**Kick-off: overhead monorail carrier for two pallets**

Integrators of pallet stores and assembly plants want a self-propelled carrier that hangs from an electrified overhead monorail. It holds two loads, one behind the other along the rail, and passes them sideways to fixed stations under its own power. Floor vehicles block their aisles. We expect to sell 60 a year, each with a 6 m length of track.

- **Loads:** 1,500 kg in all, 750 kg per bay. Pallets run from 600 x 800 to 1,200 x 1,200 mm; the first plant also runs 400 mm wide carriers in two lanes per bay. Toppling goods must not reach the other bay or the track ahead.
- **Stations:** support surface 588 mm above the floor, lanes 1,520 mm apart, frames starting 750 mm from the rail's middle; keep the same width on the aisle side. A load clears the bay in 6 s, and the bay stays within 5 mm sideways meanwhile. Stations stand on straight track; only there may we fix things to the floor.
- **Track:** I-section rail 180 high and 60 wide, its top 3,680 mm above the floor; curves from 2.8 m radius, slopes to 2.5 %, one-way traffic. The building provides hanging rods.
- **Supply:** 400 V three-phase with earth, fused at 25 A.
- **Motion:** 1.5 m/s and 0.6 m/s² loaded. Several carriers share a loop and must not collide.
- **Safety:** emergency stops within reach from aisle and stations (ISO 13850).
- **Size:** at most 4.2 m long and 1,400 kg empty.
- **Surroundings:** unheated, dusty hall with a wet-cleaned floor.
- **Cost:** works cost under €32,000, track included.

We have a fabrication and machine shop with a paint line, and suppliers for castings, forgings, mouldings, extrusions, gears, rubber, springs, circuit boards, plating and galvanising.

**Design reasoning**

**Hanging 2.9 tonnes from a 60 mm rail**

1. **Load case.** Load plus the heaviest allowed carrier is 2,900 kg, or 28.4 kN. Acceleration takes 1.74 kN, the slope 0.71 kN and rolling, at 2 %, 0.57 kN: 3.0 kN in all.

2. **Four trolleys, not two.** Two wheels would carry 14.2 kN each, and a bought 200 x 56 polyurethane wheel is rated for 11 kN rolling. Four carry 7.1 kN each. A load bar joins each pair and the hanger hangs from its middle, so both wheels share alike. At 2.8 m radius the trolleys swivel 8° and the bars 25°; the joints allow 12° and 30°.

3. **Two driven wheels, in the trailing pair.** One driven wheel would need friction of 0.42; two need 0.21, or about 0.25 on average once acceleration has shifted load to the leading pair. Braking swings the load forward and presses on the trailing pair, where the brakes are. Each drive gives 125 Nm, 200 Nm peak, at 100 mm radius: 2.5 kN together, 4 kN peak. At peak braking one wheel carries 7.1 kN, plus 2.3 kN from the pair's tilt (4 kN x 0.45 / 0.77 m) and about 1.8 kN from the hanger's. That is 11.2 kN against a 16 kN peak rating.

4. **Pins and bars.**
   - The swivel pin takes 2 kN x 292 mm = 585 Nm. Its 40 mm journal sees 94 MPa in bending and 9 MPa in tension, so it is 42CrMo4.
   - The king pin's journal sees 40 MPa in bending and 14 MPa in tension, so S355 does.
   - The load bar, 100 x 80 x 6 in S355, reaches about 150 MPa at peak braking with its middle hole counted as open (11.2 kN x 385 mm less 2 kN x 340 mm).
   - Stirrups catch the bar if a swivel pin fails. The trolley cheeks land on the rail if a tyre fails.

5. **Track.** The trolleys reach round the rail from the station side, so C-shaped hangers hold it from the aisle side. Where the rail overhangs its last hanger, the 95 x 20 upright takes up to 20 kN x 187 mm, about 135 MPa with the direct pull, in S355.

**Letting pallets out sideways**

6. **A portal at each end, not a C-hook.** A column behind the pallets would stand at least 0.6 m off centre, take 8.8 kNm and close one side. Portals of 80 x 80 x 4 tube keep the load under the rail and both sides open. A 120 x 80 x 5 beam joins their heads; its 315 mm overhang takes 14.2 kN, about 71 MPa. A middle post holds up the base, whose long tubes could otherwise sag 7 mm. Four mesh panels, 1,430 mm wide, screen the bays. Under each, a 3 mm steel apron reaches down to 630 mm above the floor, with slots that the photocells look through. Panels 1,130 wide that ended at 855 mm would leave 235 mm open above the deck sides and 160 mm at each side.

7. **Rollers, not chain strands.** Strands would need a new spacing for each load width. Eight 76.1 mm rollers at 190.5 mm, twelve chain pitches, keep a 600 mm pallet on three of them. Movable rings guide the narrow carriers; they shift for smaller pallets and come off for 1,200 mm ones.

8. **One gearmotor per deck.** Starting 750 kg in 0.5 s takes 0.43 kN, and rolling at 5 % takes 0.37 kN: 31 Nm at the rollers against 69 Nm rated. Short chains pass the drive outward from the two middle rollers. The cost aim decides for soft starters instead of two more inverters. The brake gives 48 Nm, which holds a pallet against 1.7 m/s²; a 2.8 m curve at 1.5 m/s asks 0.8.

**Keeping a hanging bay still**

9. **A floor guide at the stations.** Hanging free, the full carrier would lean about 60 mm when one deck starts (0.43 kN x 2.64 m against 51 kNm per radian). A roller under each end frame runs between two steel angles with 3 mm play a side, which is 2.5 mm at deck height. If both decks jam at 130 Nm, each floor roller takes 2.9 kN. The 160 mm legs also screen the rollers from feet. Elsewhere two hydraulic dampers calm the sway.

**Current, cables and stops**

10. **Sliding contacts.** Inductive pick-up wouldn't wear, but costs more. Four conductor bars feed sprung shoes on an idler trolley. One inverter runs both travel motors; their estimated peak is 18 A, and the carrier stands while a deck runs.

11. **Cables** from the trolleys loop beside the king pins and pass through the top beam to the near end frame. The travel motors' and the code reader's go to the inverter there; the supply descends in trunking to the control box. The deck motors' cables reach the box along the base. Hoses are not needed.

12. **Stops.** One button sits on the control box toward the stations, 940 mm up; the other sits on the leading end's aisle-side post at 1,300 mm. A safety relay opens the contactor and also removes the inverter's torque and the deck brakes' supply. A distance sensor looks ahead, and a bow guards each end.

**Making 60 a year**

- Frames, base and bars: sawn tube, welded, drilled where fit matters, powder-coated. No piece needs its own mould or casting pattern.
- Plates: laser-cut; the thick trolley plates and hangers plasma-cut. Most holes that must line up are machined after welding.
- Pins, bosses, bushes and hubs: turned; the king pins' eyes and the bosses' bush seats are then milled.
- Rail: extruded aluminium, drilled every 60 mm so that hangers and clips can move.
- Floor guide: sawn angle and flat bar, hot-dip galvanised.
- Bought: wheels, gearmotors, bearings, chains, sprockets, dampers, conductor bars, collector, inverter, switchgear, sensors.

**Assembly and service**

1. Hang girder, hangers and rail; fit the conductors; level the floor guide.
2. Screw the finished decks to the base; add middle frame, top beam and end frames.
3. Build the trolleys, hang the load bars on their pins, and pin both pairs to the beam.
4. Fit dampers, mesh and cables, run the carrier on at an open rail end, then close the base's trunking.
5. In service, eccentric studs reset guide play, slots tension the motor chain, a middle mesh panel comes off before the chain guard under it, and the collector comes out with its plate while the carrier hangs.

**Check against the brief**

- 1,500 kg: the members worked above see at most about 150 MPa against S355's 355 yield; fatigue at their welds isn't shown and must be worked out from the buyer's starts per day. The whole is to be proof-loaded.
- Load sizes: met for one width at a time; the lane is 1,270 wide, and the rings leave 480 for a 400 carrier. Another width means resetting the rings by hand. Question to the buyer: can the first plant keep each carrier to one load width?
- Toppling goods: met in width and height, except for small items; strength is to be tested. Mesh and aprons are 1,430 wide against the decks' 1,450 and cover 630 to 3,025 mm above the floor, with the deck sides' tops at 620. That leaves 10 mm below and 10 mm at each side, less than the mesh's own openings of 30 x 100. The photocells' slots are 40 high and up to 88 long, and small items can pass there too. That stays open: the buyer must name the smallest loose item, and mesh and slots be made finer to suit.
- Station fit: met when empty; 588 high, 1,520 apart, 25 mm gap to the frames. How far tyres and frame sink under load is to be tested.
- 6 s transfer: met; 1,325 mm at 0.29 m/s, about 5 s with the ramp.
- 5 mm sideways: 2.5 mm is play; flex is to be tested.
- Track: met for the rail's section and height. In curves the joints' angles suffice; clearance between trolleys and the outward swing, about 5° at 1.5 m/s, are to be tested.
- Speed, acceleration, slope: the drives suffice, 2.0 m/s and 4 kN peak against 3.0 kN. Grip isn't shown: tilt lightens one driven wheel to about 4.3 kN, which needs friction of 0.35. The tread's maker must confirm that, or a third wheel be driven; grip on a damp rail is to be tested.
- Length: met, 3,770 mm.
- Mass: estimated at about 1,280 kg as drawn, which leaves 120 for the loops, pallet stops and scanner I ask for; their weight is to be worked out, and the whole to be weighed.
- 25 A supply: to be tested against the 14 A peak estimated for the inverter's feed. Two carriers starting together on one feed would draw 28 A, so starts must be staggered or the line split. Question to the buyer: how many share a feed?
- Emergency stops: one for each side; reach and stopping distance are to be tested.
- Collisions: not shown. The distance sensor looks straight ahead and can miss a carrier round a 2.8 m curve; block control from the code readers' positions has to be worked out, then tested.
- Dust and wet floor: sealed bearings, zinc and paint serve it; to be tested. For the unheated hall, electronics and grease must be checked against the lowest temperature, which the buyer has yet to give.
- Cost: not costed; the parts list must be priced against €32,000 before release. Welded stock sections, one travel inverter, soft starters and sliding contacts serve it.

Dangers I don't accept, each a need still missed:

- Nothing catches the hanger if a king pin fails. A steel loop from the top beam round each load bar must, sized for 14.2 kN plus the jolt of the drop; whether beam and bar bear that jolt too is still to be checked. The loop has to stand clear of the damper arm, the bar's 30° swivel and the hanger's swing, yet all that room adds to the drop. If the steelwork gives 3 mm under the load, a 10 mm drop turns 14.2 kN into about 54, or 27 a wheel against a 16 kN peak rating. Room, loop, beam, bar and wheels have to be worked out together. The model that follows lacks loops, pallet stops and scanner, and they must be in it before release.
- Only the deck brakes hold the pallets. Both open sides of each bay need a stop that springs shut and opens only at a station. Its latch, what opens it there, and the blow of a 750 kg pallet rolling against it have to be worked out.
- The bows are rigid and have no switch. The leading end needs a safety laser scanner that stops the carrier for people, its field set from the stopping distance still to be measured; that it covers curves, yet lets the carrier pass station frames 25 mm from its decks, is to be tested. Its safe input has to be worked out too: the relay's two channels serve the stop buttons, and the control box's top-hat rail and the junction box's six plugs are full.

Still open: the floor guide must be entered at 0.5 m/s or less and end before a curve; may carriers pass stations that slowly, the buyer must say. The deck motor's plate has little margin when a chain stalls; a thicker plate has to be worked out, since the starter's overload trip acts too late to spare it.

design.py (build123d, millimetres) builds the pieces and their assembly, and ends with product, the parts list, where each made piece names the folder of its shop programs. Its other words: bodies: what moves as one, the first standing still; joins: how the copies of a body hold; joints: a tree, each at 0 in the pose drawn; loops: pins that close a linkage; couples: gears, screws, belts and cables; followers: pushed along until they touch; springs: their two ends; cables: drawn only; order: each copy with the way it comes from, and how far; show: about six seconds of the product at work; stands: false if it is held, hung or bolted down; mounted: what a wall, door or bench holds; carries: the load of its use; yearly: how many are made in a year; spec: the ratings, loads, sizes and flows of such a product; drives: what moves each axis; tools: tool points with their payload. Part 1 of 5:

FILE: design.py
"""Overhead electrified monorail carrier with two roller decks, on one length of its track.

x runs across the rail toward the stations, y along the rail away from the control end, z up.
"""

import math

from build123d import *


X, Y, Z = Vector(1, 0, 0), Vector(0, 1, 0), Vector(0, 0, 1)
SIDES = (-1, 1)
ON_BASE = (Align.CENTER, Align.CENTER, Align.MIN)

# Screws: clearance holes, ISO 4762 heads and keys, ISO 7380 heads, nuts, washers
CLEAR = {3: 3.2, 4: 4.5, 5: 5.5, 6: 6.6, 8: 9, 10: 11, 12: 13.5}
CAP_HEAD = {3: (5.5, 2.5), 4: (7, 3), 5: (8.5, 4), 6: (10, 5), 8: (13, 6), 10: (16, 8), 12: (18, 10), 16: (24, 14)}
BUTTON_HEAD = {4: (7.6, 2.5), 5: (9.5, 3), 6: (10.5, 4), 8: (14, 5)}
NUT = {5: (8, 4.7), 10: (16, 8.4), 12: (18, 10.8), 16: (24, 14.8)}
PLATE, CAP_T, VENT, KEY_PLAY = 12, 4, 6.5, 0.3
SEAT_GRIP = 0.02  # bearing seats are N7 and the drive wheels' shaft ends k6
DOWEL, DOWEL_HOLE = (12, 24), 12.2  # ISO 2338
M10_WASHER = (10.5, 20, 2)
WHEEL_WASHER, SWAY_WASHER, SWAY_SHIM = (17, 55, 6), (17, 45, 6), (25.1, 29, 6.5)

# Track; heights are from the top of the rail
RAIL_TOP, RAIL_MID, RAIL_LENGTH = 3680, 300, 6000
RAIL_H, RAIL_W, RAIL_WEB, RAIL_FLANGE = 180, 60, 12, 22
RAIL_HOLE_PITCH = 60
HANGER_YS = (-2040, -900, 240, 660, 1920, 3120)
HANGER_OUT, HANGER_IN, HANGER_TIP, HANGER_THROAT, HANGER_TOP = -235, -140, 120, 325, 418
HANGER_T, HANGER_ARM, HANGER_BLEND = 20, 80, 60
HANGER_FOOT, FOOT_CHAMFER = (120, 15, 100), 6  # the chamfer clears the rail's root radius
CLAMP_BAR = (80, PLATE, 250)
CLAMP_SHIFT, CLAMP_ROD_X, CLAMP_ROD = -30, 100, 240
BRACE_FLAT, BRACE_RISE = (40, 8), 300
GIRDER = (180, 171, 6, 9.5)  # HEA 180: width, height, web, flange
CONDUCTOR_ZS = (-60, -80, -100, -120)  # L1, L2, L3 and earth
CONDUCTOR_X, SHEATH_DEPTH, SHEATH_H, COPPER_FACE = 20, 18, 14, 28
HOLDER_YS = [-2370 + 900 * k for k in range(7)]
FEED_Y, FEED_PINS, FEED_PIN_D, FEED_HOLE = 3210, 30, 6, 20  # the pins lie beyond the screw
FLOOR_GUIDE_X, FLOOR_GUIDE_PLAY = -290, 3
FLOOR_ANGLE, FLOOR_LENGTH, FLOOR_LENGTHS, FLOOR_MID = (50, 160, 5), 1220, 5, 50
WING_LENGTH, WING_ANGLE = 400, 14  # the entry widens by 100 a side
SLEEPER, SLEEPER_PITCH, ANCHOR_PITCH, ANCHOR_SHIFT, LEVEL_SCREW = (60, 20, 240), 900, 204, 15, 40

# Trolley; heights are from the top of the rail
KING_Y, WHEELBASE = 1180, 770
WHEEL_D, WHEEL_W, HUB_D, HUB_RECESS, HUB_BACK = 200, 56, 176, 4, 34
HUB_FRONT = HUB_RECESS - WHEEL_W / 2
TYRE_SQUEEZE = 0.5  # under the empty carrier
AXLE_Z = WHEEL_D / 2 - TYRE_SQUEEZE
AXLE_D, AXLE_SHOULDER, AXLE_END, AXLE_THREAD = 45, 55, HUB_FRONT + 1, 36
WHEEL_KEY, WHEEL_KEY_AT = (14, 9, 50, 5.5), 5.5  # DIN 6885: width, height, length, depth in the shaft
CHEEK_Y = 115
CHEEK_NOSE, CHEEK_THROAT, CHEEK_BACK, CHEEK_TOE = -85, 92, 150, -105
CHEEK_TOP, CHEEK_LIP, CHEEK_JAW, CHEEK_BOTTOM = 295, 5, -188, -240
BACK_X, BACK_T, BACK_LOW, BACK_HIGH = 95, 15, 10, 275
DRIVE_FLANGE_D, DRIVE_PCD, DRIVE_SPIGOT = 160, 130, 100  # flange 160 with holes on PCD 130
LOWER_TOP, LOWER_T, LOWER_W = -193, 25, 190
GUIDE_D, GUIDE_W, GUIDE_NECK, GUIDE_Y, GUIDE_PLAY = 60, 20, 14, 98, 0.25
GUIDE_X = (RAIL_W + GUIDE_D) / 2 + GUIDE_PLAY
STUD_D, STUD_LENGTH, STUD_THROW = 12, 42, 1  # eccentric studs set the play in the welded frame
BLOCK, BLOCK_Z = (40, 20, 40), 13
STIRRUP_T, STIRRUP_X, STIRRUP_W, STIRRUP_Z, STIRRUP_DROP, STIRRUP_FLOOR = 10, 87, 12, -220, 190, 27
IDLER_BEARING, IDLER_FLANGE_T = (AXLE_D, 85, 19), 16  # 6209
IDLER_SEATS = (HUB_FRONT, HUB_BACK - IDLER_BEARING[2])
GEARBOX_NOSE, GEARBOX_X, GEARBOX_END, GEARBOX_OFFSET, GEARBOX_TAIL_D = 36, 245, 120, 100, 35
TRAVEL_MOTOR, TRAVEL_STAGES = (176, 270, 180), (13 / 3, 3)  # frame 90: diameter, length, cowl; bevel and helical ratio
COLLECTOR_X, COLLECTOR_PLATE_T, COLLECTOR_SCREWS, COLLECTOR_PLATE_SCREWS = 90, 6, 56, (2 * CHEEK_Y + PLATE, 70)
ROCKER_X, SHOE_STROKE, SHOE_RODS, SHOE_GUIDE, SHOE_SPRING = 50, 10, 40, 20, (10, 0.8)
SHOE_FLOAT = 2.5  # of the rods in their guides, which lets the shoes swivel 7 up and down
READER_Z, READER_SCREWS = -214, 30

# Load bar and swivels; heights are from the middle of the bar
BAR_Z, BAR, BAR_TAIL = 3340, (100, 80, 6), 560
BOW_R, BOW_T, BOW_H, BOW_ANGLE, BOW_NOSE, BOW_TOP = 660, 8, 125, 70, 705, 48
BAR_NOSE = BOW_NOSE - BOW_R + math.sqrt((BOW_R - BOW_T) ** 2 - (BAR[0] / 2) ** 2)
BAR_CLIP = (110, -20)
BOSS_D, BOSS_HEAD, BOSS_END, BOSS_SEAT, NIPPLE_Z = 60, 76, -44, 56, 48
PIN_D, PIN_NECK, PIN_FILLET, PIN_PLAY, END_PLAY = 40, 50, 2.5, 0.15, 0.5  # pressing the bush in takes 0.06 of the play
BUSH_D, BUSH_TOP, BUSH_FLANGE, GREASE_GROOVE = 46, 42, 3, (4, 1)
BUSH_GRIP, NECK_GRIP = 0.08, 0.05
THRUST, COLLAR_D, COLLAR_T, V_RING = (PIN_D, 60, 13), 59, 12, (5, 7)  # 51108, and a V-ring's section and fitted height
CASTLE, SPLIT_PIN_D = (24, 36, 27, 19), 5  # DIN 935: thread, across flats, height, height under the slots
PIN_SHOULDER, PIN_COLLAR = BOSS_END - BUSH_FLANGE - END_PLAY, BOSS_SEAT + THRUST[2]
PIN_THREAD, SPLIT_PIN_Z, BOSS_TOP = COLLAR_T + CASTLE[2] + 3, PIN_COLLAR + COLLAR_T + CASTLE[3] + 3, PIN_COLLAR + 1
SWAY_Z, EYE_D, EYE_T, EYE_FLAT, SWAY_THREAD = 3230, 68, 30, 40, 30
SWAY_BEARING = (25, 42, 16, 20)  # GE 25 UK, ISO 12240-1 series E: bore, outside, outer and inner width
LUG_GAP = SWAY_BEARING[3] + 2 * SWAY_SHIM[2] + 0.6
SWAY_GRIP = LUG_GAP + 2 * PLATE + END_PLAY  # the nut seats on the pin's shoulder and leaves the lugs unbent
CIRCLIP_GROOVE = (44.5, 1.85)  # DIN 472 for a 42 bore, with a land of 3.8 or more
DAMPER_X, DAMPER_LENGTH, DAMPER_EYE, DAMPER_Y = 180, 210, 20, 16

# End frame; y is from its middle plane, positive toward the bay
FRAME_Y, POST, POST_X = 1495, (80, 80, 4), 460
SILL_Z, LOW_TIE_Z, TIE_Z, KNEE_Z, RAFTER_ANGLE = 330, 945, 2315, 2370, 33
POST_FOOT, FACE = SILL_Z - POST[1] / 2, POST[1] / 2
FRAME_INSIDE = 2 * POST_X - POST[0]
TIE, LOW_TIE = (80, 80, 5), (40, 60, 5)
HEAD, HEAD_LOW, HEAD_TOP, HEAD_EYE = (150, 80, 5), 2870, 3175, 36
RAFTER_LENGTH = (POST_X - HEAD[0] / 2) / math.sin(math.radians(RAFTER_ANGLE))
ARM_Z, ARM_LENGTH, ARM_W, ARM_ROOT, ARM_TIP, ARM_T = 3050, 265, 70, 70, 30, 3
FLANGE_Z, FLANGE_H = 3105, 150
FLANGE_SCREWS, FLANGE_DOWELS = [(x * 58, z) for x in SIDES for z in (-50, 0, 50)], [(x * 58, -25) for x in SIDES]
FOOT_W, FOOT_LOW, FOOT_HIGH = 132, 220, 446
FOOT_SCREWS, FOOT_DOWEL = [(x * 52, z) for x in SIDES for z in (385, 425)] + [(0, 250)], (0, 330)  # the dowel lies behind the post
TIE_VENT = (8, 20)
TIE_BUSH_D = 20
TAB_X, TAB_Z, TAB_T, GUSSET_X = 390, 2630, 6, 385
GUIDE_BAR, GUIDE_BAR_Z, GUIDE_BAR_Y, FLOOR_ROLLER_Y = (40, 20, 50), 88, -PLATE / 2, 25  # one roller at each end, which runs near the feet of the floor angles
GUIDE_PLATE_W, GUIDE_TONGUE, GUIDE_GUSSET_X = 104, 100, 42
CABLE_WAY_Z, CABLE_WAY_Y, CABLE_WAY_D = 3135, 950, 40

# Top beam, base and middle frame
BEAM, BEAM_Z = (80, 120, 5), 3115
SPAN = 2 * (FRAME_Y - FACE - 2 * PLATE)
BASE, BASE_Z, CROSS_YS = (60, 120, 4), 378, (-1190, 0, 1190)
BASE_TOP = BASE_Z + BASE[1] / 2
PAD, PAD_OVERHANG, PAD_SCREW = (60, PLATE, 120), 20, 79
BRACE, BRACE_Z, BRACE_X = (40, 40, 3), 345, 35
BRACE_BAR, SILL_BAR, BRACE_BAR_SCREWS, BRACE_SCREW_Z = (50, PLATE, 600), (30, PLATE, 300), 240, 385
BRACE_RUN = FRAME_Y - FACE - 2 * PLATE - CROSS_YS[2] - BASE[0] / 2
STUB, STUB_X, STUB_SCREWS = (40, 40, 3), 130, 80
MEMBER, MEMBER_LENGTH = (120, 40, 6), 1000  # the stubs hang on its wide wall
SADDLE, SADDLE_SCREWS = (130, 200), (100, 160)
MEMBER_TOP = BEAM_Z - BEAM[1] / 2 - PLATE

# Mesh panels
PANEL_TUBE, STILE_X, STILE_VENT, PANEL_RAIL_ZS = (20, 20, 2), 705, 9, (865, 1920, 2905, 3015)  # the outermost upright wires lie on the stiles
APRON_Z, APRON_Y, APRON_T = 630, 3, 3  # in front of the photocells, and clear of the chain guards
APRON_SLOTS, APRON_SLOT_H = ((395, 405), (510, 530), (640, 688)), 40  # where the photocells' beams cross the four aprons
WIRE_D, MESH_PITCH, MESH_FIRST = 3, (30, 100), 880
SPACER_D, SPACER_LENGTH, SPACER_X, MESH_WASHER = 20, 40, 450, (6.4, 40, 2)
PANEL_OFFSET = SPACER_LENGTH + PANEL_TUBE[1] / 2
TAB_FACE = FACE - WIRE_D - MESH_WASHER[2]

# Deck; y is from its middle, positive toward the chains
DECK_Y, DECK_HALF, DECK_LENGTH = 730, 670, 1450
DECK_Z, SIDE_H, SIDE_FLANGE, SIDE_T = BASE_TOP + PLATE, 170, 70, 5
DECK_INSIDE, DECK_SCREW_Y = DECK_HALF - SIDE_T, DECK_HALF - 25
LANE = 1270  # between the plain side and the chain guard, for a 1200 pallet; the stations stand on its middle
LANE_Y = LANE / 2 - DECK_INSIDE
SIDE_HOLE_D, SIDE_HOLE_XS = 10, (-650, -550, 550, 650)
CHAIN_PITCH, TEETH, TOOTH_W, CHAIN_ROLLER, CHAIN_H, CHAIN_W = 15.875, 16, 9.1, 10.16, 14.7, 19  # ISO 606 10B-1
PITCH_R = CHAIN_PITCH / 2 / math.sin(math.pi / TEETH)
CHAIN_YS, SPROCKET_Y, SPROCKET_HUB = (621, 648), 606, 63  # ISO 606 allows a hub of 63.7
ROLLER_D, ROLLER_WALL, ROLLER_Z, ROLLER_PITCH = 76.1, 3, 550, 12 * CHAIN_PITCH
ROLLER_XS = [(k - 3.5) * ROLLER_PITCH for k in range(8)]
ROLLER_END, HUB_LIP, ROLLER_BEARING, INNER_RING = DECK_INSIDE - 2.5, 3, (20, 47, 14), 17.75  # 88504
# The rings are set for two lanes of 400 wide carriers. From the lane's middle, an 800 pallet takes them at -430, 430 and 530,
# a 1000 pallet at -530, 530 and 590; for a 1200 pallet they come off
RING_D, RING_W, RING_YS = 137, 50, [LANE_Y + y for y in (-530, 0, 530)]
DECK_TIE, DECK_TIE_Z, DECK_TIE_XS = (40, 30, 2), 477, [k * ROLLER_PITCH for k in (-3, -1, 1, 3)]
DECK_MOTOR_Z = ROLLER_Z - math.sqrt((13 * CHAIN_PITCH) ** 2 - (ROLLER_PITCH / 2) ** 2)  # thirteen links below
MOTOR_PLATE_Y, MOTOR_PLATE_T, CHAIN_TAKE_UP = 589, 8, 12
DECK_MOTOR, DECK_STAGES, DECK_GEARBOX, DECK_LAY = (156, 200, 110), (25 / 6, 51 / 11), 140, 62  # frame 80
DECK_SHAFT_D, DECK_SHOULDER, DECK_SHAFT_END, DECK_KEY, DECK_KEY_AT = 25, 10, 60, (8, 7, 40, 4), 35  # DIN 6885
SPROCKET_WASHER = (11, 40, 5)
GUARD_T, GUARD_Y, GUARD_SCREW_Z, GUARD_SCREW_XS = 2, LANE_Y + LANE / 2, 595, (-590, 0, 590)
LOWER_GUARD_Y = MOTOR_PLATE_Y + MOTOR_PLATE_T
CASE_W, CASE_LOW, CASE_SCREWS, CASE_SCREW_Z = 240, 295, 160, 475
SOCKET, SOCKET_TOP, STALK_D = (25, 25, 40), 535, 12
NEAR_CELL_XS, REFLECTOR_XS, GAP_REFLECTOR_XS = (-640, -510, 510, 640), (-530, -400, 400, 530), (-695, 695)
PHOTOCELL, PHOTOCELL_Z, REFLECTOR, REFLECTOR_Z = (24, 44, 84), 697, (55, 95), 630
PHOTOCELL_SET_BACK = 14  # keeps the cell behind the deck's side

# Electrics on the end frames
CONTROL_PLATE, CONTROL_PLATE_Z, CONTROL_PLATE_T, CONTROL_PLATE_SCREWS = (610, 620), 1050, 4, 530
BOX, BOX_Z, BOX_T, BOX_LIP, COVER_T = (360, 270, 150), 1035, 1.5, 24, 2
BOX_SCREWS = [(s * x, y) for s in SIDES for x, y in ((165, -25), (125, 100))]
COVER_SCREWS = [(x * 160, y * 120) for x in SIDES for y in SIDES]
DISPLAY, DISPLAY_Y = (134, 68), 70
ISOLATOR_AT, SWITCH_HOLE, SWITCH_BLOCK = (10, 55), 22.5, (44, 40, 42)
STOP_AT, RESET_AT = (-95, 115), (-42, 115)  # toward the stations
FAR_STOP, FAR_STOP_Z, FAR_STOP_SCREWS, FAR_STOP_GLAND = (68, 68, 60), 1300, 88, (-20, 30)  # for the aisle, on the leading end's post
PLUG_DEPTH, SUPPLY_PLUG_X, POWER_PLUG_XS = 67, -110, (30, 80, 140)
SIGNAL_PLUG_XS, COAX_X, BREATHER_X, PANEL_HOLE = (-140, -114, -88, -62, -36, 50, 85), 140, 8, 16.2
SUPPLY_PLUG, POWER_PLUG, PLUG_SCREWS, PLUG_WINDOW = (76, 76, 95), (36, 76, 90), 60, (24, 44)
HAT_RAIL_AT, HAT_RAIL_LENGTH, HAT_RAIL_SCREWS = (20, 45), 300, 250  # EN 60715, 35 x 7.5
BREAKER, CONTACTOR, SLIM_MODULE = (54, 90, 70), (45, 85, 101), (22.5, 99, 114.5)  # width, height and depth above the rail
POWER_SUPPLY, CONTROLLER, HAT_RAIL_H, MODULE_NOSE = (40, 124, 117), (60, 100, 75), 7.5, 30
MODULE_SIZES = (BREAKER, CONTACTOR, SLIM_MODULE, SLIM_MODULE, POWER_SUPPLY, SLIM_MODULE, CONTROLLER, SLIM_MODULE)
MODULE_XS = [-126 + sum(size[0] + 0.5 for size in MODULE_SIZES[:k]) + MODULE_SIZES[k][0] / 2 for k in range(len(MODULE_SIZES))]
BOARD, BOARD_Y, STANDOFF = (180, 70, 1.6), -70, 10
BOARD_SCREWS = [(x, y * 30) for x in (-85, 0, 85) for y in SIDES]
SENSOR_HEADERS = [(x, 23) for x in (-71, -54, -37, -20, 23)]
PLC_HEADER, SUPPLY_HEADER, SAFETY_HEADER, BRAKE_HEADERS, HEADER_H = (60, 23), (-70, -23), (-13, -23), [(30, -23), (72, -23)], 9
EARTH_AT, COVER_EARTH_AT, FRAME_EARTH_X = (-140, -50), (-120, -70), -40
EARTH_BAR, EARTH_BAR_AT, EARTH_BAR_SCREWS, EARTH_WAYS = (70, 10, 12), (130, -50), 60, (-18, -9, 0, 9, 18)
BACK_SCREWS = BOX_SCREWS + [(x + dx, y) for (x, y), pitch in ((HAT_RAIL_AT, HAT_RAIL_SCREWS), (EARTH_BAR_AT, EARTH_BAR_SCREWS)) for dx in (-pitch / 2, pitch / 2)]
INVERTER_Z, INVERTER, INVERTER_SCREWS, SINK_DEPTH = 2630, (140, 340, 220), (110, 280), 115
INVERTER_PLATE_T, INVERTER_PLATE_SCREWS = 4, [(-130, TIE_Z), (130, TIE_Z), (-40, 2910), (40, 2910)]
RESISTOR, RESISTOR_AT, RESISTOR_PLATE_T = (140, 435, 95), (320, 2022), 4
RESISTOR_POST_SCREWS = [(123, z) for z in (-180, 0, 180)]
RESISTOR_SCREWS = [(x, z) for x in (-95, 82) for z in (-90, 180)]
ANTENNA_Z, ANTENNA_SCREWS = 2405, 40
STRAP_X, STRAP_W, STRAP_T, STRAP_SCREWS, SIGN_SCREW_Z = 345, 70, 4, 36, 2252
SIGN, SIGN_Z = (160, 155, 3), 2188
JUNCTION_SCREWS, JUNCTION_PORTS = 150, (-55, -33, -11, 11, 33, 55)
WIDE_DUCT, NARROW_DUCT, DUCT_DEPTH, DUCT_WALL, DUCT_SHIFT = 110, 40, 60, 2, 20
FRONT_DUCT_HOLE, BASE_DUCT_HOLE = 36, 16
LID_RIVET_D, LID_RIVET_HOLE, LID_RIVET_Y, LID_RIB = 4, 5, 50, 7  # a push rivet through wall and rib keeps each lid from sliding
FRONT_DUCT_Z, FRONT_DUCT_LENGTH, SENSOR_RISER_X = 675, 1010, -225
POST_DUCT_Z, POST_DUCT_LENGTH, POST_DUCT_SCREWS = 1570, 1430, (-650, 0, 650)
RAFTER_DUCT_AT, RAFTER_DUCT_LENGTH, RAFTER_DUCT_SCREWS = 360, 620, (-240, 240)
BASE_DUCT_Z, BASE_DUCT_LENGTH, BASE_DUCT_SCREWS = 340, 1410, (-600, 0, 600)
DECK_CABLE_Y = BASE_DUCT_LENGTH / 2


# ---------------------------------------------------------------- sketches and features


def sin(degrees):
    return math.sin(math.radians(degrees))


def cos(degrees):
    return math.cos(math.radians(degrees))


def facing(x, y, z, way=Z):
    """The plane at a point that looks along one of the axes."""
    return Plane((x, y, z), x_dir=Y if way.X else X, z_dir=way)


def on(x, y, z, way=Z):
    return facing(x, y, z, way).location


def outline(plane, *corners):
    """A polygon; a third number rounds that corner."""
    with BuildSketch(plane) as sketch:
        with BuildLine():
            Polyline([corner[:2] for corner in corners], close=True)
        make_face()
        for x, y, radius in (corner for corner in corners if len(corner) == 3):
            fillet(sketch.vertices().sort_by_distance((x, y, 0))[0], radius)
    return sketch.sketch


def half_section(*corners):
    """Radius and height round a turned piece."""
    return outline(Plane.XZ, *corners)


def hollow_section(plane, width, height, wall):
    with BuildSketch(plane) as sketch:
        RectangleRounded(width, height, 2 * wall)
        RectangleRounded(width - 2 * wall, height - 2 * wall, wall, mode=Mode.SUBTRACT)
    return sketch.sketch


def folded_section(plane, thickness, radius, *corners):
    """Sheet that lies to the left of a line, bent at each of its corners."""
    points = [Vector(*corner) for corner in corners]
    ways = [(b - a).normalized() for a, b in zip(points, points[1:])]
    right, left = [], []
    for point, before, after in zip(points, ways[:1] + ways, ways + ways[-1:]):
        inner = point + Z.cross(before + after) * (thickness / (1 + before.dot(after)))
        turn = before.cross(after).Z
        radii = ([radius + thickness], [radius])[:: 1 if turn > 0 else -1] if turn else ([], [])
        right.append((point.X, point.Y, *radii[0]))
        left.append((inner.X, inner.Y, *radii[1]))
    return outline(plane, *right, *left[::-1])


def drill(diameter, depth, way, *places):
    """Holes in the piece that is being built."""
    with Locations(*[facing(*place, way) for place in places]):
        Cylinder(diameter / 2, depth, align=ON_BASE, mode=Mode.SUBTRACT)


def pair(pitch):
    return (-pitch / 2, pitch / 2)


def grid(pitch_x, pitch_y):
    return [(x, y) for x in pair(pitch_x) for y in pair(pitch_y)]


def bolt_circle(diameter):
    return grid(diameter * cos(45), diameter * sin(45))


def key_seat(shaft_d, key, at):
    width, _, length, depth = key
    with BuildSketch(facing(shaft_d / 2 - depth, 0, at, X)) as sketch:
        SlotOverall(length, width, rotation=90)
    return sketch.sketch


def keyway(shaft_d, key):
    width, height, _, depth = key
    reach = shaft_d / 2 - depth + height + KEY_PLAY
    return outline(Plane.XY, (0, -width / 2), (reach, -width / 2), (reach, width / 2), (0, width / 2))


def rafter_edge(z):
    """x of a rafter's outer face at a height."""
    return POST_X + (POST[0] / 2 - (z - KNEE_Z) * sin(RAFTER_ANGLE)) / cos(RAFTER_ANGLE)


# ---------------------------------------------------------------- track

RAIL_HALF = [(RAIL_W / 2, 0, 1), (RAIL_W / 2, -RAIL_FLANGE, 1), (RAIL_WEB / 2, -RAIL_FLANGE, 6)]
RAIL_HALF += [(x, -RAIL_H - z, r) for x, z, r in RAIL_HALF[::-1]]
RAIL_OUTLINE = RAIL_HALF + [(-x, z, r) for x, z, r in RAIL_HALF[::-1]]


def make_rail():
    count = RAIL_LENGTH // RAIL_HOLE_PITCH
    with BuildPart() as rail:
        extrude(outline(Plane.XZ, *RAIL_OUTLINE), RAIL_LENGTH / 2, both=True)
        drill(CLEAR[10], RAIL_WEB, X, *[(-RAIL_WEB / 2, (k - (count - 1) / 2) * RAIL_HOLE_PITCH, -RAIL_H / 2) for k in range(count)])
        drill(FEED_HOLE, RAIL_WEB, X, (-RAIL_WEB / 2, FEED_Y + FEED_PINS - RAIL_MID, -RAIL_H / 2))
    return rail.part


def make_rail_hanger():
    toe = -RAIL_WEB / 2 - HANGER_FOOT[1]
    low, high = (z - RAIL_H / 2 for z in pair(HANGER_ARM))
    with BuildPart() as hanger:
        extrude(outline(Plane.XZ, (toe, low), (toe, high), (HANGER_IN, high, HANGER_BLEND), (HANGER_IN, HANGER_THROAT, HANGER_BLEND), (HANGER_TIP, HANGER_THROAT, 10),
                        (HANGER_TIP, HANGER_TOP), (HANGER_OUT, HANGER_TOP, 40), (HANGER_OUT, low, 120)), HANGER_T / 2, both=True)
    return hanger.part


def make_hanger_foot():
    """The rail's top flange lies on its upper edge; the screws only hold the web against it."""
    height, thickness, length = HANGER_FOOT
    with BuildPart() as foot:
        with Locations((0, RAIL_H / 2 - RAIL_FLANGE - height / 2, -thickness)):
            Box(length, height, thickness, align=ON_BASE)
        chamfer(foot.edges().filter_by(Axis.X).group_by(Axis.Y)[-1].sort_by(Axis.Z)[-1], FOOT_CHAMFER)
        drill(10, thickness, -Z, *[(x, 0, 0) for x in pair(RAIL_HOLE_PITCH)])
    return foot.part


def make_clamp_bar():
    width, thickness, length = CLAMP_BAR
    with BuildPart() as bar:
        Box(length, width, thickness, align=ON_BASE)
        drill(CLEAR[12], thickness, Z, *[(s * CLAMP_ROD_X, 0, 0) for s in SIDES])
    return bar.part


def make_hanger_brace(rise=BRACE_RISE):
    with BuildPart() as brace:
        Box(math.hypot(HANGER_YS[3] - HANGER_YS[2], rise) // 10 * 10 + 50, *BRACE_FLAT, align=ON_BASE)
    return brace.part


def make_hanger_strut():
    return make_hanger_brace(0)


def make_girder():
    width, height, web, flange = GIRDER
    half = [(width / 2, 0), (width / 2, flange), (web / 2, flange, 15), (web / 2, height - flange, 15), (width / 2, height - flange), (width / 2, height)]
    with BuildPart() as girder:
        extrude(outline(Plane.XZ, *half, *[(-x, *rest) for x, *rest in half[::-1]]), RAIL_LENGTH / 2, both=True)
    return girder.part


def make_sheath():
    with BuildPart() as sheath:
        with Locations((CONDUCTOR_X + SHEATH_DEPTH / 2, 0)):
            Box(SHEATH_DEPTH, RAIL_LENGTH, SHEATH_H)
            Box(SHEATH_DEPTH - 4, RAIL_LENGTH - 40, SHEATH_H - 4, mode=Mode.SUBTRACT)
        with Locations(facing(COPPER_FACE, 0, 0, X)):  # the shoes' slot runs through the transfer caps at the ends
            Box(RAIL_LENGTH, 6, SHEATH_DEPTH, align=ON_BASE, mode=Mode.SUBTRACT)
        drill(FEED_PIN_D, 2, X, (CONDUCTOR_X, FEED_Y + FEED_PINS - RAIL_MID, 0))
    return sheath.part


def make_conductor():
    with BuildPart() as copper:
        with Locations((COPPER_FACE, 0, 0)):
            Box(COPPER_FACE - CONDUCTOR_X - 2, RAIL_LENGTH - 40, SHEATH_H - 4, align=(Align.MAX, Align.CENTER, Align.CENTER))
    return copper.part


def make_conductor_holder(longer=0):
    with BuildPart() as holder:
        with Locations(facing(RAIL_WEB / 2, longer / 2, -RAIL_H / 2, X)):
            Box(24 + longer, 88, 28, align=ON_BASE)
        with Locations(*[facing(CONDUCTOR_X, longer / 2, z, X) for z in CONDUCTOR_ZS]):
            Box(24 + longer, SHEATH_H, SHEATH_DEPTH, align=ON_BASE, mode=Mode.SUBTRACT)
        drill(8, 11, X, (RAIL_WEB / 2, 0, -RAIL_H / 2))
    return holder.part


def make_line_feed():
    """The plant's cable plugs in through the rail's web; a pin reaches each bar, and the screw earths the rail."""
    with BuildPart() as feed:
        add(make_conductor_holder(FEED_PINS))
        with Locations(*[facing(CONDUCTOR_X, FEED_PINS, z, X) for z in CONDUCTOR_ZS]):
            Cylinder(FEED_PIN_D / 2 - 0.2, 2, align=ON_BASE)
        with Locations(facing(RAIL_WEB / 2, FEED_PINS, -RAIL_H / 2, -X)):
            Cylinder(FEED_HOLE / 2 - 0.5, 32, align=ON_BASE)
        drill(15, 12, X, (RAIL_WEB / 2 - 32, FEED_PINS, -RAIL_H / 2))
    return feed.part


def make_code_tape():
    with BuildPart() as tape:  # under the rail
        Box(47, RAIL_LENGTH, 0.3, align=ON_BASE)
    return tape.part


def floor_section(plane):
    foot, height, wall = FLOOR_ANGLE
    return outline(plane, (0, 0), (foot, 0), (foot, wall), (wall, wall), (wall, height), (0, height))


def make_floor_angle():
    with BuildPart() as angle:
        extrude(floor_section(Plane.XY), FLOOR_LENGTH / 2, both=True)
    return angle.part


def make_entry_wing():
    """Mitred alike at both ends, it serves either side of the guide's entry."""
    with BuildPart() as wing:
        extrude(floor_section(Plane.XY), WING_LENGTH / 2, both=True)
        for s in SIDES:
            split(bisect_by=Plane((0, 0, s * WING_LENGTH / 2), z_dir=(sin(WING_ANGLE), 0, s * cos(WING_ANGLE))), keep=Keep.BOTTOM)
    return wing.part


def make_sleeper():
    width, thickness, length = SLEEPER
    with BuildPart() as sleeper:
        Box(length, width, thickness, align=ON_BASE)
        drill(CLEAR[12], thickness, Z, *[(x, ANCHOR_SHIFT, 0) for x in pair(ANCHOR_PITCH)])
        drill(12, thickness, Z, *[(x, -ANCHOR_SHIFT, 0) for x in pair(ANCHOR_PITCH)])  # levelling screws
    return sleeper.part


# ---------------------------------------------------------------- trolley


def make_cheek():
    """Reaches round the rail; its lip lands on the rail if a tyre fails."""
    with BuildPart() as cheek:
        extrude(outline(Plane.XZ, (CHEEK_NOSE, CHEEK_LIP, 5), (CHEEK_THROAT, CHEEK_LIP, 6), (CHEEK_THROAT, CHEEK_JAW, 8), (CHEEK_TOE, CHEEK_JAW, 8),
                        (CHEEK_TOE, CHEEK_BOTTOM, 8), (CHEEK_BACK, CHEEK_BOTTOM, 20), (CHEEK_BACK, CHEEK_TOP - 45, 20), (CHEEK_BACK - 25, CHEEK_TOP, 12),
                        (BACK_X - 5, CHEEK_TOP, 12), (0, 130, 60), (CHEEK_NOSE, 36, 5)), PLATE / 2, both=True)
        drill(18, PLATE, Y, (128, -PLATE / 2, 240))  # lifting eye
        drill(10, PLATE, Y, *[(s * STIRRUP_X, -PLATE / 2, STIRRUP_Z) for s in SIDES])
        drill(5, PLATE, Y, *[(x, -PLATE / 2, READER_Z) for x in pair(READER_SCREWS)])
        drill(6, 16, -X, *[(CHEEK_BACK, 0, z - RAIL_H / 2) for z in pair(COLLECTOR_PLATE_SCREWS[1])])
    return cheek.part


def make_back_plate():
    with BuildPart() as plate:
        with Locations((0, (BACK_LOW + BACK_HIGH) / 2 - AXLE_Z)):
            Box(2 * CHEEK_Y, BACK_HIGH - BACK_LOW, BACK_T, align=ON_BASE)
        drill(DRIVE_SPIGOT, BACK_T, Z, (0, 0, 0))
        chamfer(plate.edges().filter_by(GeomType.CIRCLE).sort_by(Axis.Z)[-1], 1)
        drill(CLEAR[12], BACK_T, Z, *[(x, y, 0) for x, y in bolt_circle(DRIVE_PCD)])
    return plate.part


def make_lower_plate():
    with BuildPart() as plate:
        Box(LOWER_W, 2 * CHEEK_Y, LOWER_T, align=ON_BASE)
        drill(PIN_NECK, LOWER_T, Z, (0, 0, 0))
        chamfer(plate.edges().filter_by(GeomType.CIRCLE).sort_by(Axis.Z)[-1], 1)
        drill(STUD_D, LOWER_T, Z, *[(x, y, 0) for x, y in grid(2 * GUIDE_X, 2 * (GUIDE_Y - STUD_THROW))])
    return plate.part


def make_roller_block():
    width, thickness, length = BLOCK
    with BuildPart() as block:
        with Locations((0, CHEEK_Y - GUIDE_Y - length / 2)):
            Box(width, length, thickness, align=ON_BASE)
        drill(STUD_D, thickness, Z, (0, -STUD_THROW, 0))
    return block.part


def make_collector_plate():
    """Screwed to the backs of the cheeks, it draws the collector out while the carrier hangs on its rail."""
    with BuildPart() as plate:
        with BuildSketch():
            RectangleRounded(2 * (CHEEK_Y + PLATE) + 8, 100, 6)
        extrude(amount=COLLECTOR_PLATE_T)
        drill(26, COLLECTOR_PLATE_T, Z, (0, 0, 0))
        drill(CLEAR[6], COLLECTOR_PLATE_T, Z, *[(x, 0, 0) for x in pair(COLLECTOR_SCREWS)], *[(x, y, 0) for x, y in grid(*COLLECTOR_PLATE_SCREWS)])
    return plate.part


def make_stirrup():
    """Catches the load bar if a swivel pin fails, and ends the trolley's swing."""
    inner, outer = (STIRRUP_X + x for x in pair(STIRRUP_W))
    floor = STIRRUP_FLOOR - STIRRUP_DROP
    with BuildPart() as stirrup:
        with BuildSketch():
            add(outline(Plane.XY, (-outer, 0), (-outer, -STIRRUP_DROP, 20), (outer, -STIRRUP_DROP, 20), (outer, 0), (inner, 0), (inner, floor, 8), (-inner, floor, 8), (-inner, 0)))
            with GridLocations(2 * STIRRUP_X, 0, 2, 1):
                Circle(15)
                Circle(CLEAR[10] / 2, mode=Mode.SUBTRACT)
        extrude(amount=STIRRUP_T / 2, both=True)
    return stirrup.part


def wheel_section(seat, boss):
    """Flat toward the aisle with a recess for the end washer, and hollow at the back."""
    rim, side, recess = HUB_D / 2, WHEEL_W / 2, max(seat, WHEEL_WASHER[1] / 2 + 4)
    front = [(seat, HUB_FRONT), (recess, HUB_FRONT)] if recess > seat else []
    return half_section(*front, (recess, -side), (rim - 1, -side), (rim, 1 - side), (rim, side - 1), (rim - 1, side), (rim - 10, side), (rim - 12, 14 - side, 8),
                        (boss + 2, 14 - side, 8), (boss, HUB_BACK), (seat + 0.8, HUB_BACK), (seat, HUB_BACK - 0.8))


def make_wheel_hub():
    with BuildPart() as hub:
        revolve(wheel_section(AXLE_D / 2, 40), Axis.Z)
        extrude(keyway(AXLE_D, WHEEL_KEY), HUB_BACK, both=True, mode=Mode.SUBTRACT)
    return hub.part


def make_idler_hub():
    seat, width = IDLER_BEARING[1] / 2, IDLER_BEARING[2]
    with BuildPart() as hub:
        revolve(wheel_section(seat, 54), Axis.Z)
        revolve(half_section((38, IDLER_SEATS[0] + width), (seat, IDLER_SEATS[0] + width), (seat, IDLER_SEATS[1]), (38, IDLER_SEATS[1])), Axis.Z)
    return hub.part


def make_tyre():
    """The tread, which the wheel's maker casts on the hub."""
    seat, tread, side = HUB_D / 2, WHEEL_D / 2, WHEEL_W / 2 - 1
    with BuildPart() as tyre:
        revolve(half_section((seat, -side), (tread - 2, -side), (tread, 2 - side), (tread, side - 2), (tread - 2, side), (seat, side)), Axis.Z)
    return tyre.part


def make_idler_axle():
    """A fixed stub with the gearbox's flange; the bearings lie in the wheel, and share its load."""
    seat, shoulder, spigot, flange, face = AXLE_D / 2 - 0.01, AXLE_SHOULDER / 2, DRIVE_SPIGOT / 2 - 0.03, DRIVE_FLANGE_D / 2 - 1, BACK_X + BACK_T
    with BuildPart() as axle:
        revolve(half_section((0, AXLE_END), (seat - 1, AXLE_END), (seat, AXLE_END + 1), (seat, HUB_BACK, 0.8), (shoulder, HUB_BACK), (shoulder, BACK_X - 12, 8), (spigot - 1, BACK_X - 2),
                             (spigot, BACK_X), (spigot, face), (flange, face), (flange, face + IDLER_FLANGE_T - 1), (flange - 1, face + IDLER_FLANGE_T), (0, face + IDLER_FLANGE_T)), Axis.Z)
        drill(16, AXLE_THREAD, Z, (0, 0, AXLE_END))
        drill(12, IDLER_FLANGE_T, Z, *[(x, y, face) for x, y in bolt_circle(DRIVE_PCD)])
    return axle.part


def make_guide_stud():
    """The roller's axis is z; the shank stands off it along x."""
    top = GUIDE_NECK + GUIDE_W
    with BuildPart() as stud:
        revolve(half_section((0, 0), (11, 0), (11, GUIDE_NECK - 3), (16, GUIDE_NECK - 3), (16, GUIDE_NECK - 0.1), (13, GUIDE_NECK - 0.1),
                             (13, top + 0.1), (16, top + 0.1), (16, top + 4), (0, top + 4)), Axis.Z)
        with Locations(facing(STUD_THROW, 0, 0, -Z)):
            Cylinder(STUD_D / 2, STUD_LENGTH, align=ON_BASE)
        with BuildSketch(facing(STUD_THROW, 0, -STUD_LENGTH), Plane.XY.offset(top - 2)):
            RegularPolygon(3, 6, major_radius=False)
        extrude(amount=6, mode=Mode.SUBTRACT)
    return stud.part


def make_guide_roller():
    rim, top = GUIDE_D / 2, GUIDE_NECK + GUIDE_W
    with BuildPart() as roller:
        revolve(half_section((13.03, GUIDE_NECK), (rim - 1, GUIDE_NECK), (rim, GUIDE_NECK + 1), (rim, top - 1), (rim - 1, top), (13.03, top)), Axis.Z)
    return roller.part


def make_collector():
    """The base that guides the four arms, with its socket; each arm swivels about its rods' heads and follows the height of its conductor."""
    with BuildPart() as collector:
        with Locations(facing(CHEEK_BACK, 0, -RAIL_H / 2, -X)):
            Box(80, 90, CHEEK_BACK - COLLECTOR_X, align=ON_BASE)
            Cylinder(11.5, 44)
        for z in CONDUCTOR_ZS:
            with BuildSketch(*[facing(COLLECTOR_X, y, z, X) for y in pair(SHOE_RODS)]):
                SlotCenterToCenter(2 * SHOE_FLOAT, 6.1, rotation=90)
            extrude(amount=SHOE_GUIDE, mode=Mode.SUBTRACT)
            drill(10, 2 * SHOE_STROKE + 3, X, *[(COLLECTOR_X + SHOE_GUIDE, y, z) for y in pair(SHOE_RODS)])
            with Locations(facing(COLLECTOR_X, 0, z, -X)):  # spring seat
                Cylinder(4, 5, align=ON_BASE)
        drill(6, 12, -X, *[(CHEEK_BACK, y, -RAIL_H / 2) for y in pair(COLLECTOR_SCREWS)])
    return collector.part


def make_collector_arm():
    """Two carbon shoes on a beam; the heads of its rods end its stroke both ways."""
    head = COLLECTOR_X + SHOE_GUIDE + SHOE_STROKE - COPPER_FACE
    with BuildPart() as arm:
        with Locations(facing(COPPER_FACE, 0, 0, X)):
            with GridLocations(120, 0, 2, 1):
                Box(50, 4, 15, align=ON_BASE)
            with Locations((0, 0, ROCKER_X - COPPER_FACE - 8)):
                Box(170, 12, 8, align=ON_BASE)
                Cylinder(4, 13, align=ON_BASE)
            with Locations((0, 0, head)), GridLocations(SHOE_RODS, 0, 2, 1):
                Cylinder(3, head - ROCKER_X + COPPER_FACE, align=(Align.CENTER, Align.CENTER, Align.MAX))
                Cylinder(4.5, 3, align=ON_BASE)
    return arm.part


def make_collector_plug():
    with BuildPart() as plug:
        revolve(half_section((11.5, 10), (14, 10), (14, 32), (12.5, 32), (12.5, 56), (9, 62), (0, 62), (0, 23), (11.5, 23)), Axis.Z)
    return plug.part


def make_code_reader():
    with BuildPart() as reader:
        extrude(outline(Plane.YZ, (8, 0), (8, 5), (-16, 5), (-16, 48, 4), (-70, 48, 4), (-70, 0)), 25, both=True)
        drill(CLEAR[5], 5, Z, *[(x, 0, 0) for x in pair(READER_SCREWS)])
        drill(26, 2, -Y, (0, -16, 28))
    return reader.part


# ---------------------------------------------------------------- gearmotors


def make_travel_gearbox():
    """About the wheel's axis, z; the motor lies along x."""
    with BuildPart() as case:
        extrude(outline(Plane.XY.offset(GEARBOX_X), (-100, -95, 50), (GEARBOX_END, -95, 10), (GEARBOX_END, 190, 10), (40, 190, 30), (-100, 80, 50)), 88, both=True)
        chamfer(case.faces().filter_by(Plane.XY).edges(), 4)
        revolve(half_section((0, GEARBOX_NOSE), (42, GEARBOX_NOSE), (DRIVE_SPIGOT / 2 - 0.03, BACK_X - 5), (DRIVE_SPIGOT / 2 - 0.03, BACK_X + BACK_T), (DRIVE_FLANGE_D / 2, BACK_X + BACK_T),
                             (DRIVE_FLANGE_D / 2, 130), (55, 130), (60, GEARBOX_X), (0, GEARBOX_X)), Axis.Z)
        extrude(outline(Plane.XY.offset(GEARBOX_X), (-92, -87, 42), (GEARBOX_END - 8, -87), (GEARBOX_END - 8, 180), (42, 180), (-92, 75, 42)), 80, both=True, mode=Mode.SUBTRACT)
        with BuildSketch(Plane.XY.offset(GEARBOX_X + 88)):  # release lever
            Circle(32)
            with Locations((0, -45)):
                SlotOverall(100, 18, rotation=90)
        extrude(amount=12)
        drill(AXLE_SHOULDER + 0.06, GEARBOX_X - GEARBOX_NOSE, Z, (0, 0, GEARBOX_NOSE))
        drill(GEARBOX_TAIL_D + 0.06, 90, Z, (0, 0, GEARBOX_X))
        drill(25, 8, -X, (GEARBOX_END, GEARBOX_OFFSET, GEARBOX_X))
        drill(25, 6, X, (GEARBOX_END - 8, 0, GEARBOX_X))
        drill(12, 20, Z, *[(x, y, BACK_X + BACK_T) for x, y in bolt_circle(DRIVE_PCD)])
    return case.part


def make_travel_shaft():
    seat, journal, tail, mesh = (AXLE_D + SEAT_GRIP) / 2, AXLE_SHOULDER / 2, GEARBOX_TAIL_D / 2, GEARBOX_X - 0.5
    with BuildPart() as shaft:
        revolve(half_section((0, AXLE_END), (seat - 1, AXLE_END), (seat, AXLE_END + 1), (seat, HUB_BACK, 0.8), (journal, HUB_BACK), (journal, GEARBOX_X - 79.9), (32, GEARBOX_X - 79.9),
                             (32, mesh - 34), (78, mesh - 34), (78, mesh - 18), (52, mesh - 12), (tail, mesh - 20), (tail, GEARBOX_X + 89.9), (0, GEARBOX_X + 89.9)), Axis.Z)
        extrude(key_seat(AXLE_D, WHEEL_KEY, WHEEL_KEY_AT), WHEEL_KEY[1], mode=Mode.SUBTRACT)
        drill(16, AXLE_THREAD, Z, (0, 0, AXLE_END))
    return shaft.part


def make_travel_layshaft():
    with BuildPart() as shaft:
        revolve(half_section((0, 52 - GEARBOX_END), (12, 52 - GEARBOX_END), (18, 78 - GEARBOX_END), (12, 78 - GEARBOX_END), (12, -28), (74.5, -28), (74.5, -12),
                             (18, -12), (18, -8.1), (12.47, -8.1), (12.47, -2.1), (0, -2.1)), Axis.Z)
    return shaft.part


def make_deck_gearbox():
    """The flange is z = 0, the shaft points along z."""
    with BuildPart() as case:
        with Locations(facing(0, 0, 0, -Z)):
            Cylinder(DRIVE_FLANGE_D / 2, 14, align=ON_BASE)
            Cylinder(52, 40, align=ON_BASE)
        with BuildSketch(facing(DECK_LAY / 2, 0, -DECK_GEARBOX)):
            SlotCenterToCenter(DECK_LAY, 124)
        extrude(amount=DECK_GEARBOX - 30)
        with BuildSketch(facing(DECK_LAY / 2, 0, 8 - DECK_GEARBOX)):
            SlotCenterToCenter(DECK_LAY, 110)
        extrude(amount=DECK_GEARBOX - 58, mode=Mode.SUBTRACT)
        drill(25, DECK_GEARBOX, -Z, (0, 0, 0))
        drill(16, DECK_GEARBOX - 42, -Z, (DECK_LAY, 0, -40))
        drill(8, 14, -Z, *[(x, y, 0) for x, y in bolt_circle(DRIVE_PCD)])
    return case.part


def make_deck_shaft():
    seat = DECK_SHAFT_D / 2 - 0.015
    with BuildPart() as shaft:
        revolve(half_section((0, -80), (49.5, -80), (49.5, -54), (18, -54), (18, -50.1), (12.47, -50.1), (12.47, 0.1), (15, 0.1), (15, DECK_SHOULDER), (seat, DECK_SHOULDER),
                             (seat, DECK_SHAFT_END - 1), (seat - 1, DECK_SHAFT_END), (0, DECK_SHAFT_END)), Axis.Z)
        extrude(key_seat(DECK_SHAFT_D, DECK_KEY, DECK_KEY_AT), DECK_KEY[1], mode=Mode.SUBTRACT)
        drill(10, 22, -Z, (0, 0, DECK_SHAFT_END))
    return shaft.part


def make_deck_layshaft():
    end = 2.1 - DECK_GEARBOX
    with BuildPart() as shaft:
        revolve(half_section((0, end), (7.97, end), (7.97, end + 10), (50.5, end + 10), (50.5, end + 26), (12, end + 26), (12, -52), (7.97, -52), (7.97, -40.1), (0, -40.1)), Axis.Z)
    return shaft.part


def make_motor_housing(diameter, length, cowl):
    r = diameter / 2
    with BuildPart() as housing:
        with BuildSketch():
            Circle(r - 12)
            with PolarLocations(r - 9, 24):
                Rectangle(14, 3)
        extrude(amount=length)
        with Locations((0, 0, 0), (0, 0, length - 12)):
            Cylinder(r - 1.5, 12, align=ON_BASE)
        with Locations((0, -r - 15, length / 2)):  # terminal box
            Box(96, 70, 110)
        drill(diameter - 36, length - 24, Z, (0, 0, 12))
        drill(25, length, Z, (0, 0, 0))
    return housing.part


def make_stator(diameter, length, cowl):
    bore, back = diameter / 4 + 0.5, diameter / 2 - 18
    with BuildPart() as stator:
        revolve(half_section((bore, 50), (bore + 3, 50), (bore + 3, 22, 5), (back - 4, 22, 5), (back - 4, 50), (back, 50), (back, length - 50), (back - 4, length - 50),
                             (back - 4, length - 22, 5), (bore + 3, length - 22, 5), (bore + 3, length - 50), (bore, length - 50)), Axis.Z)
    return stator.part


def make_rotor(diameter, length, cowl, pinion):
    core, fan = diameter / 4, length + cowl - 30
    with BuildPart() as rotor:
        revolve(half_section((0, -28), (pinion, -28), (pinion, -9), (12.47, -9), (12.47, 12.1), (17, 12.1), (17, 50), (core, 50), (core, length - 50), (17, length - 50),
                             (17, length - 12.1), (12.47, length - 12.1), (12.47, fan), (core + 20, fan), (core + 20, fan + 3), (0, fan + 3)), Axis.Z)
        with BuildSketch(Plane.XY.offset(fan + 3)):
            with PolarLocations(core - 2, 8):
                Rectangle(40, 2)
        extrude(amount=18)
    return rotor.part


def make_brake(diameter, length, cowl):
    r = diameter / 2 - 24
    with BuildPart() as brake:
        revolve(half_section((12.6, length), (r, length), (r, length + 5), (r - 8, length + 5), (r - 8, length + 12), (r, length + 12), (r, length + 55), (12.6, length + 55)), Axis.Z)
    return brake.part


def make_encoder(diameter, length, cowl):
    with BuildPart() as encoder:
        revolve(half_section((12.6, length + 55), (29, length + 55), (29, length + 100, 3), (12.6, length + 100)), Axis.Z)
    return encoder.part


def make_cowl(diameter, length, cowl):
    r, end = diameter / 2, length + cowl
    with BuildPart() as hood:
        revolve(half_section((r - 1.5, length - 10), (r, length - 10), (r, end, 14), (0, end), (0, end - 1.5), (r - 1.5, end - 1.5, 12.5)), Axis.Z)
        with BuildSketch(Plane.XY.offset(end)):
            with PolarLocations(r / 2, 12):
                Rectangle(36, 7)
        extrude(amount=-1.5, mode=Mode.SUBTRACT)
    return hood.part


# ---------------------------------------------------------------- load bar, swivels and dampers


def make_load_bar():
    with BuildPart() as bar:
        extrude(hollow_section(facing(0, -BAR_NOSE, 0, Y), *BAR), BAR_NOSE + BAR_TAIL)
        drill(BOSS_D, BAR[1], Z, *[(0, y, -BAR[1] / 2) for y in (0, *pair(WHEELBASE))])
        drill(4, BAR[0], X, (-BAR[0] / 2, *BAR_CLIP))
    return bar.part


def make_bar_cap(section=BAR):
    width, height, wall = section
    with BuildPart() as cap:
        with BuildSketch():
            RectangleRounded(width - wall, height - wall, 1.5 * wall)
        extrude(amount=CAP_T)
    return cap.part


def make_bow():
    with BuildPart() as bow:
        revolve(outline(Plane.XZ.rotated((0, 0, -90 - BOW_ANGLE / 2)), (BOW_R - BOW_T, -BOW_H), (BOW_R, -BOW_H), (BOW_R, 0), (BOW_R - BOW_T, 0)), Axis.Z, BOW_ANGLE)
    return bow.part


def make_boss():
    """Its skirt shuts the thrust bearing in; the nipple feeds the room between bearing and bush."""
    bore, shank, head, recess = BUSH_D / 2, BOSS_D / 2 - 0.15, BOSS_HEAD / 2, THRUST[1] / 2 + 0.1
    with BuildPart() as boss:
        revolve(half_section((bore, BOSS_END + 0.6), (bore + 0.6, BOSS_END), (shank - 1, BOSS_END), (shank, BOSS_END + 1), (shank, BAR[1] / 2), (head, BAR[1] / 2), (head, BOSS_TOP - 0.5),
                             (head - 0.5, BOSS_TOP), (recess + 0.6, BOSS_TOP), (recess + 0.6, BOSS_SEAT + 5), (recess, BOSS_SEAT + 4), (recess, BOSS_SEAT), (bore, BOSS_SEAT)), Axis.Z)
        drill(6, head, -X, (0, 0, NIPPLE_Z))
    return boss.part

def make_bush():
    """The chamfer clears the pin's fillet; the grease groove lies across the rail, off the loaded side."""
    bore, seat, low = PIN_D / 2, (BUSH_D + BUSH_GRIP) / 2, BOSS_END - BUSH_FLANGE
    width, depth = GREASE_GROOVE
    with BuildPart() as bush:
        revolve(half_section((bore, low + 2), (bore + 2, low), (28, low), (28, BOSS_END), (seat, BOSS_END), (seat, BUSH_TOP - 1), (seat - 0.5, BUSH_TOP), (bore, BUSH_TOP)), Axis.Z)
        Box(bore + depth, width, -2 * low, align=(Align.MIN, Align.CENTER, Align.CENTER), mode=Mode.SUBTRACT)
    return bush.part


def pin_shank():
    """Fillet, journal, collar seat and threaded end that the swivel pin and the king pin share."""
    journal, end, tip = (PIN_D - PIN_PLAY) / 2, CASTLE[0] / 2, PIN_COLLAR + PIN_THREAD
    return [(journal, PIN_SHOULDER, PIN_FILLET), (journal, PIN_COLLAR - 1), (journal - 1, PIN_COLLAR), (end, PIN_COLLAR, 0.8), (end, tip - 2), (end - 2, tip), (0, tip)]


def drill_for_split_pin():
    drill(SPLIT_PIN_D, CASTLE[0], Y, (0, -CASTLE[0] / 2, SPLIT_PIN_Z))


def make_swivel_pin():
    """Takes the trolley's pitch moment: 585 Nm at peak torque, 94 MPa at the fillet."""
    neck, head = (PIN_NECK + NECK_GRIP) / 2, BAR_Z - RAIL_TOP - LOWER_TOP
    with BuildPart() as pin:
        revolve(half_section((0, head - 8), (neck + 3, head - 8), (neck + 4, head - 7), (neck + 4, head), (neck, head), (neck, head + LOWER_T), (neck - 0.5, head + LOWER_T + 2),
                             (neck - 0.5, PIN_SHOULDER), *pin_shank()), Axis.Z)
        drill_for_split_pin()
    return pin.part


def make_king_pin():
    eye, r = SWAY_Z - BAR_Z, EYE_D / 2
    with BuildPart() as pin:
        revolve(half_section((0, eye - r), (r - 4, eye - r), (r, eye - r + 4), (r, PIN_SHOULDER - 1), (r - 1, PIN_SHOULDER), *pin_shank()), Axis.Z)
        with Locations(*[facing(0, s * EYE_T / 2, eye, Y * s) for s in SIDES]):
            Box(2 * EYE_FLAT, 2 * EYE_FLAT, r, align=ON_BASE, mode=Mode.SUBTRACT)
        drill_for_split_pin()
        drill(SWAY_BEARING[1] - 4, EYE_T, Y, (0, -EYE_T / 2, eye))
        drill(SWAY_BEARING[1] - SEAT_GRIP, EYE_T, Y, (0, -SWAY_BEARING[2] / 2, eye))
        drill(*CIRCLIP_GROOVE, Y, (0, SWAY_BEARING[2] / 2, eye))
        chamfer(pin.edges().filter_by(GeomType.CIRCLE).filter_by(lambda e: (e.arc_center - Vector(0, EYE_T / 2, eye)).length < 0.1), 1)
    return pin.part


def make_damper_arm():
    root = EYE_D / 2
    with BuildPart() as arm:
        extrude(outline(Plane.XZ, (root, -28), (DAMPER_X + 18, -16, 12), (DAMPER_X + 18, 16, 12), (root, 50)), PLATE / 2, both=True)
        drill(10, PLATE, Y, (DAMPER_X, -PLATE / 2, 0))
    return arm.part


def make_damper_bracket():
    root, eye = BEAM[0] / 2, SWAY_Z - DAMPER_LENGTH - BEAM_Z
    with BuildPart() as bracket:
        extrude(outline(Plane.XZ, (root, -48), (DAMPER_X - 5, eye - 20, 12), (DAMPER_X + 20, eye - 20, 12), (DAMPER_X + 20, eye + 12, 12), (root, 40)), PLATE / 2, both=True)
        drill(10, PLATE, Y, (DAMPER_X, -PLATE / 2, eye))
    return bracket.part


def make_sway_lug():
    """Straddles the top beam; the sway pin is at the origin."""
    side, top = BEAM[0] / 2 + 0.5, BEAM_Z + BEAM[1] / 2 - SWAY_Z
    half = [(side, top, 2 * BEAM[2]), (side, top - 90), (side + 12, top - 90, 5), (side + 26, top, 30), (26, 32, 22)]
    with BuildPart() as lug:
        extrude(outline(Plane.XZ, *half, *[(-x, *rest) for x, *rest in half[::-1]]), PLATE / 2, both=True)
        drill(SWAY_BEARING[0], PLATE, Y, (0, -PLATE / 2, 0))
    return lug.part


def make_sway_pin():
    shank, grip = SWAY_BEARING[0] / 2 - 0.02, SWAY_GRIP
    with BuildPart() as pin:
        revolve(half_section((0, -10), (16, -10), (17, -9), (17, 0), (shank, 0), (shank, grip - 1), (shank - 1, grip), (8, grip),
                             (8, grip + SWAY_THREAD - 1.5), (6.5, grip + SWAY_THREAD), (0, grip + SWAY_THREAD)), Axis.Z)
        drill(6, 34, X, (-17, 0, -5))  # for a tommy bar
    return pin.part


def make_collar():
    bore, rim = CASTLE[0] / 2 + 0.25, COLLAR_D / 2
    with BuildPart() as collar:
        revolve(half_section((bore, 0.8), (bore + 0.8, 0), (rim, 0), (rim, COLLAR_T - 1), (rim - 1, COLLAR_T), (bore, COLLAR_T)), Axis.Z)
    return collar.part


def make_swivel_seal():
    """A V-ring, stretched on the collar; its lip runs on the boss."""
    bore, (section, height) = COLLAR_D / 2 - 0.3, V_RING
    with BuildPart() as seal:
        revolve(half_section((bore, 2.5), (bore + section - 0.8, -0.3), (bore + section, -0.3), (bore + section, 0.5), (bore + 2, 2.8), (bore + section, 3), (bore + section, height - 2),
                             (bore + section - 2, height), (bore, height)), Axis.Z)
    return seal.part


def make_thrust_seat():
    bore, outside, _ = THRUST
    with BuildPart() as washer:
        revolve(half_section((bore / 2 + 1, 0), (outside / 2, 0, 0.6), (outside / 2, 4), (bore / 2 + 1, 4)), Axis.Z)
    return washer.part


def make_thrust_race():
    bore, outside, height = THRUST
    inner, outer, washer = bore / 2 + 2, outside / 2 - 2, height - 4
    with BuildPart() as race:
        revolve(half_section((inner, 4, 2.5), (outer, 4, 2.5), (outer, washer), (outside / 2, washer), (outside / 2, height), (bore / 2, height), (bore / 2, washer), (inner, washer)), Axis.Z)
    return race.part


def make_sway_ball():
    bore, outside, _, width = SWAY_BEARING
    with BuildPart() as ball:
        Sphere(17.75)
        Cylinder(outside / 2, width, mode=Mode.INTERSECT)
        Cylinder(bore / 2, 2 * width, mode=Mode.SUBTRACT)
    return ball.part


def make_sway_race():
    with BuildPart() as race:
        Cylinder(SWAY_BEARING[1] / 2, SWAY_BEARING[2])
        Sphere(17.79, mode=Mode.SUBTRACT)
    return race.part


def make_sway_shim():
    """Reaches through the circlip from a lug to the bearing's inner ring."""
    return make_ring(*SWAY_SHIM, 0.3)


def make_damper_tube():
    with BuildPart() as tube:
        revolve(half_section((0, 10), (7, 10), (7, 20), (9.5, 24), (9.5, 150), (4.03, 150), (4.03, 40), (0, 40)), Axis.Z)
        Cylinder(13, DAMPER_EYE - 1, rotation=(90, 0, 0))
        drill(12.06, DAMPER_EYE, Y, (0, -DAMPER_EYE / 2, 0))
    return tube.part


def make_damper_rod():
    with BuildPart() as rod:
        with Locations(facing(0, 0, -10, -Z)):
            Cylinder(4, 130, align=ON_BASE)
        Cylinder(13, DAMPER_EYE - 1, rotation=(90, 0, 0))
        drill(12.06, DAMPER_EYE, Y, (0, -DAMPER_EYE / 2, 0))
    return rod.part
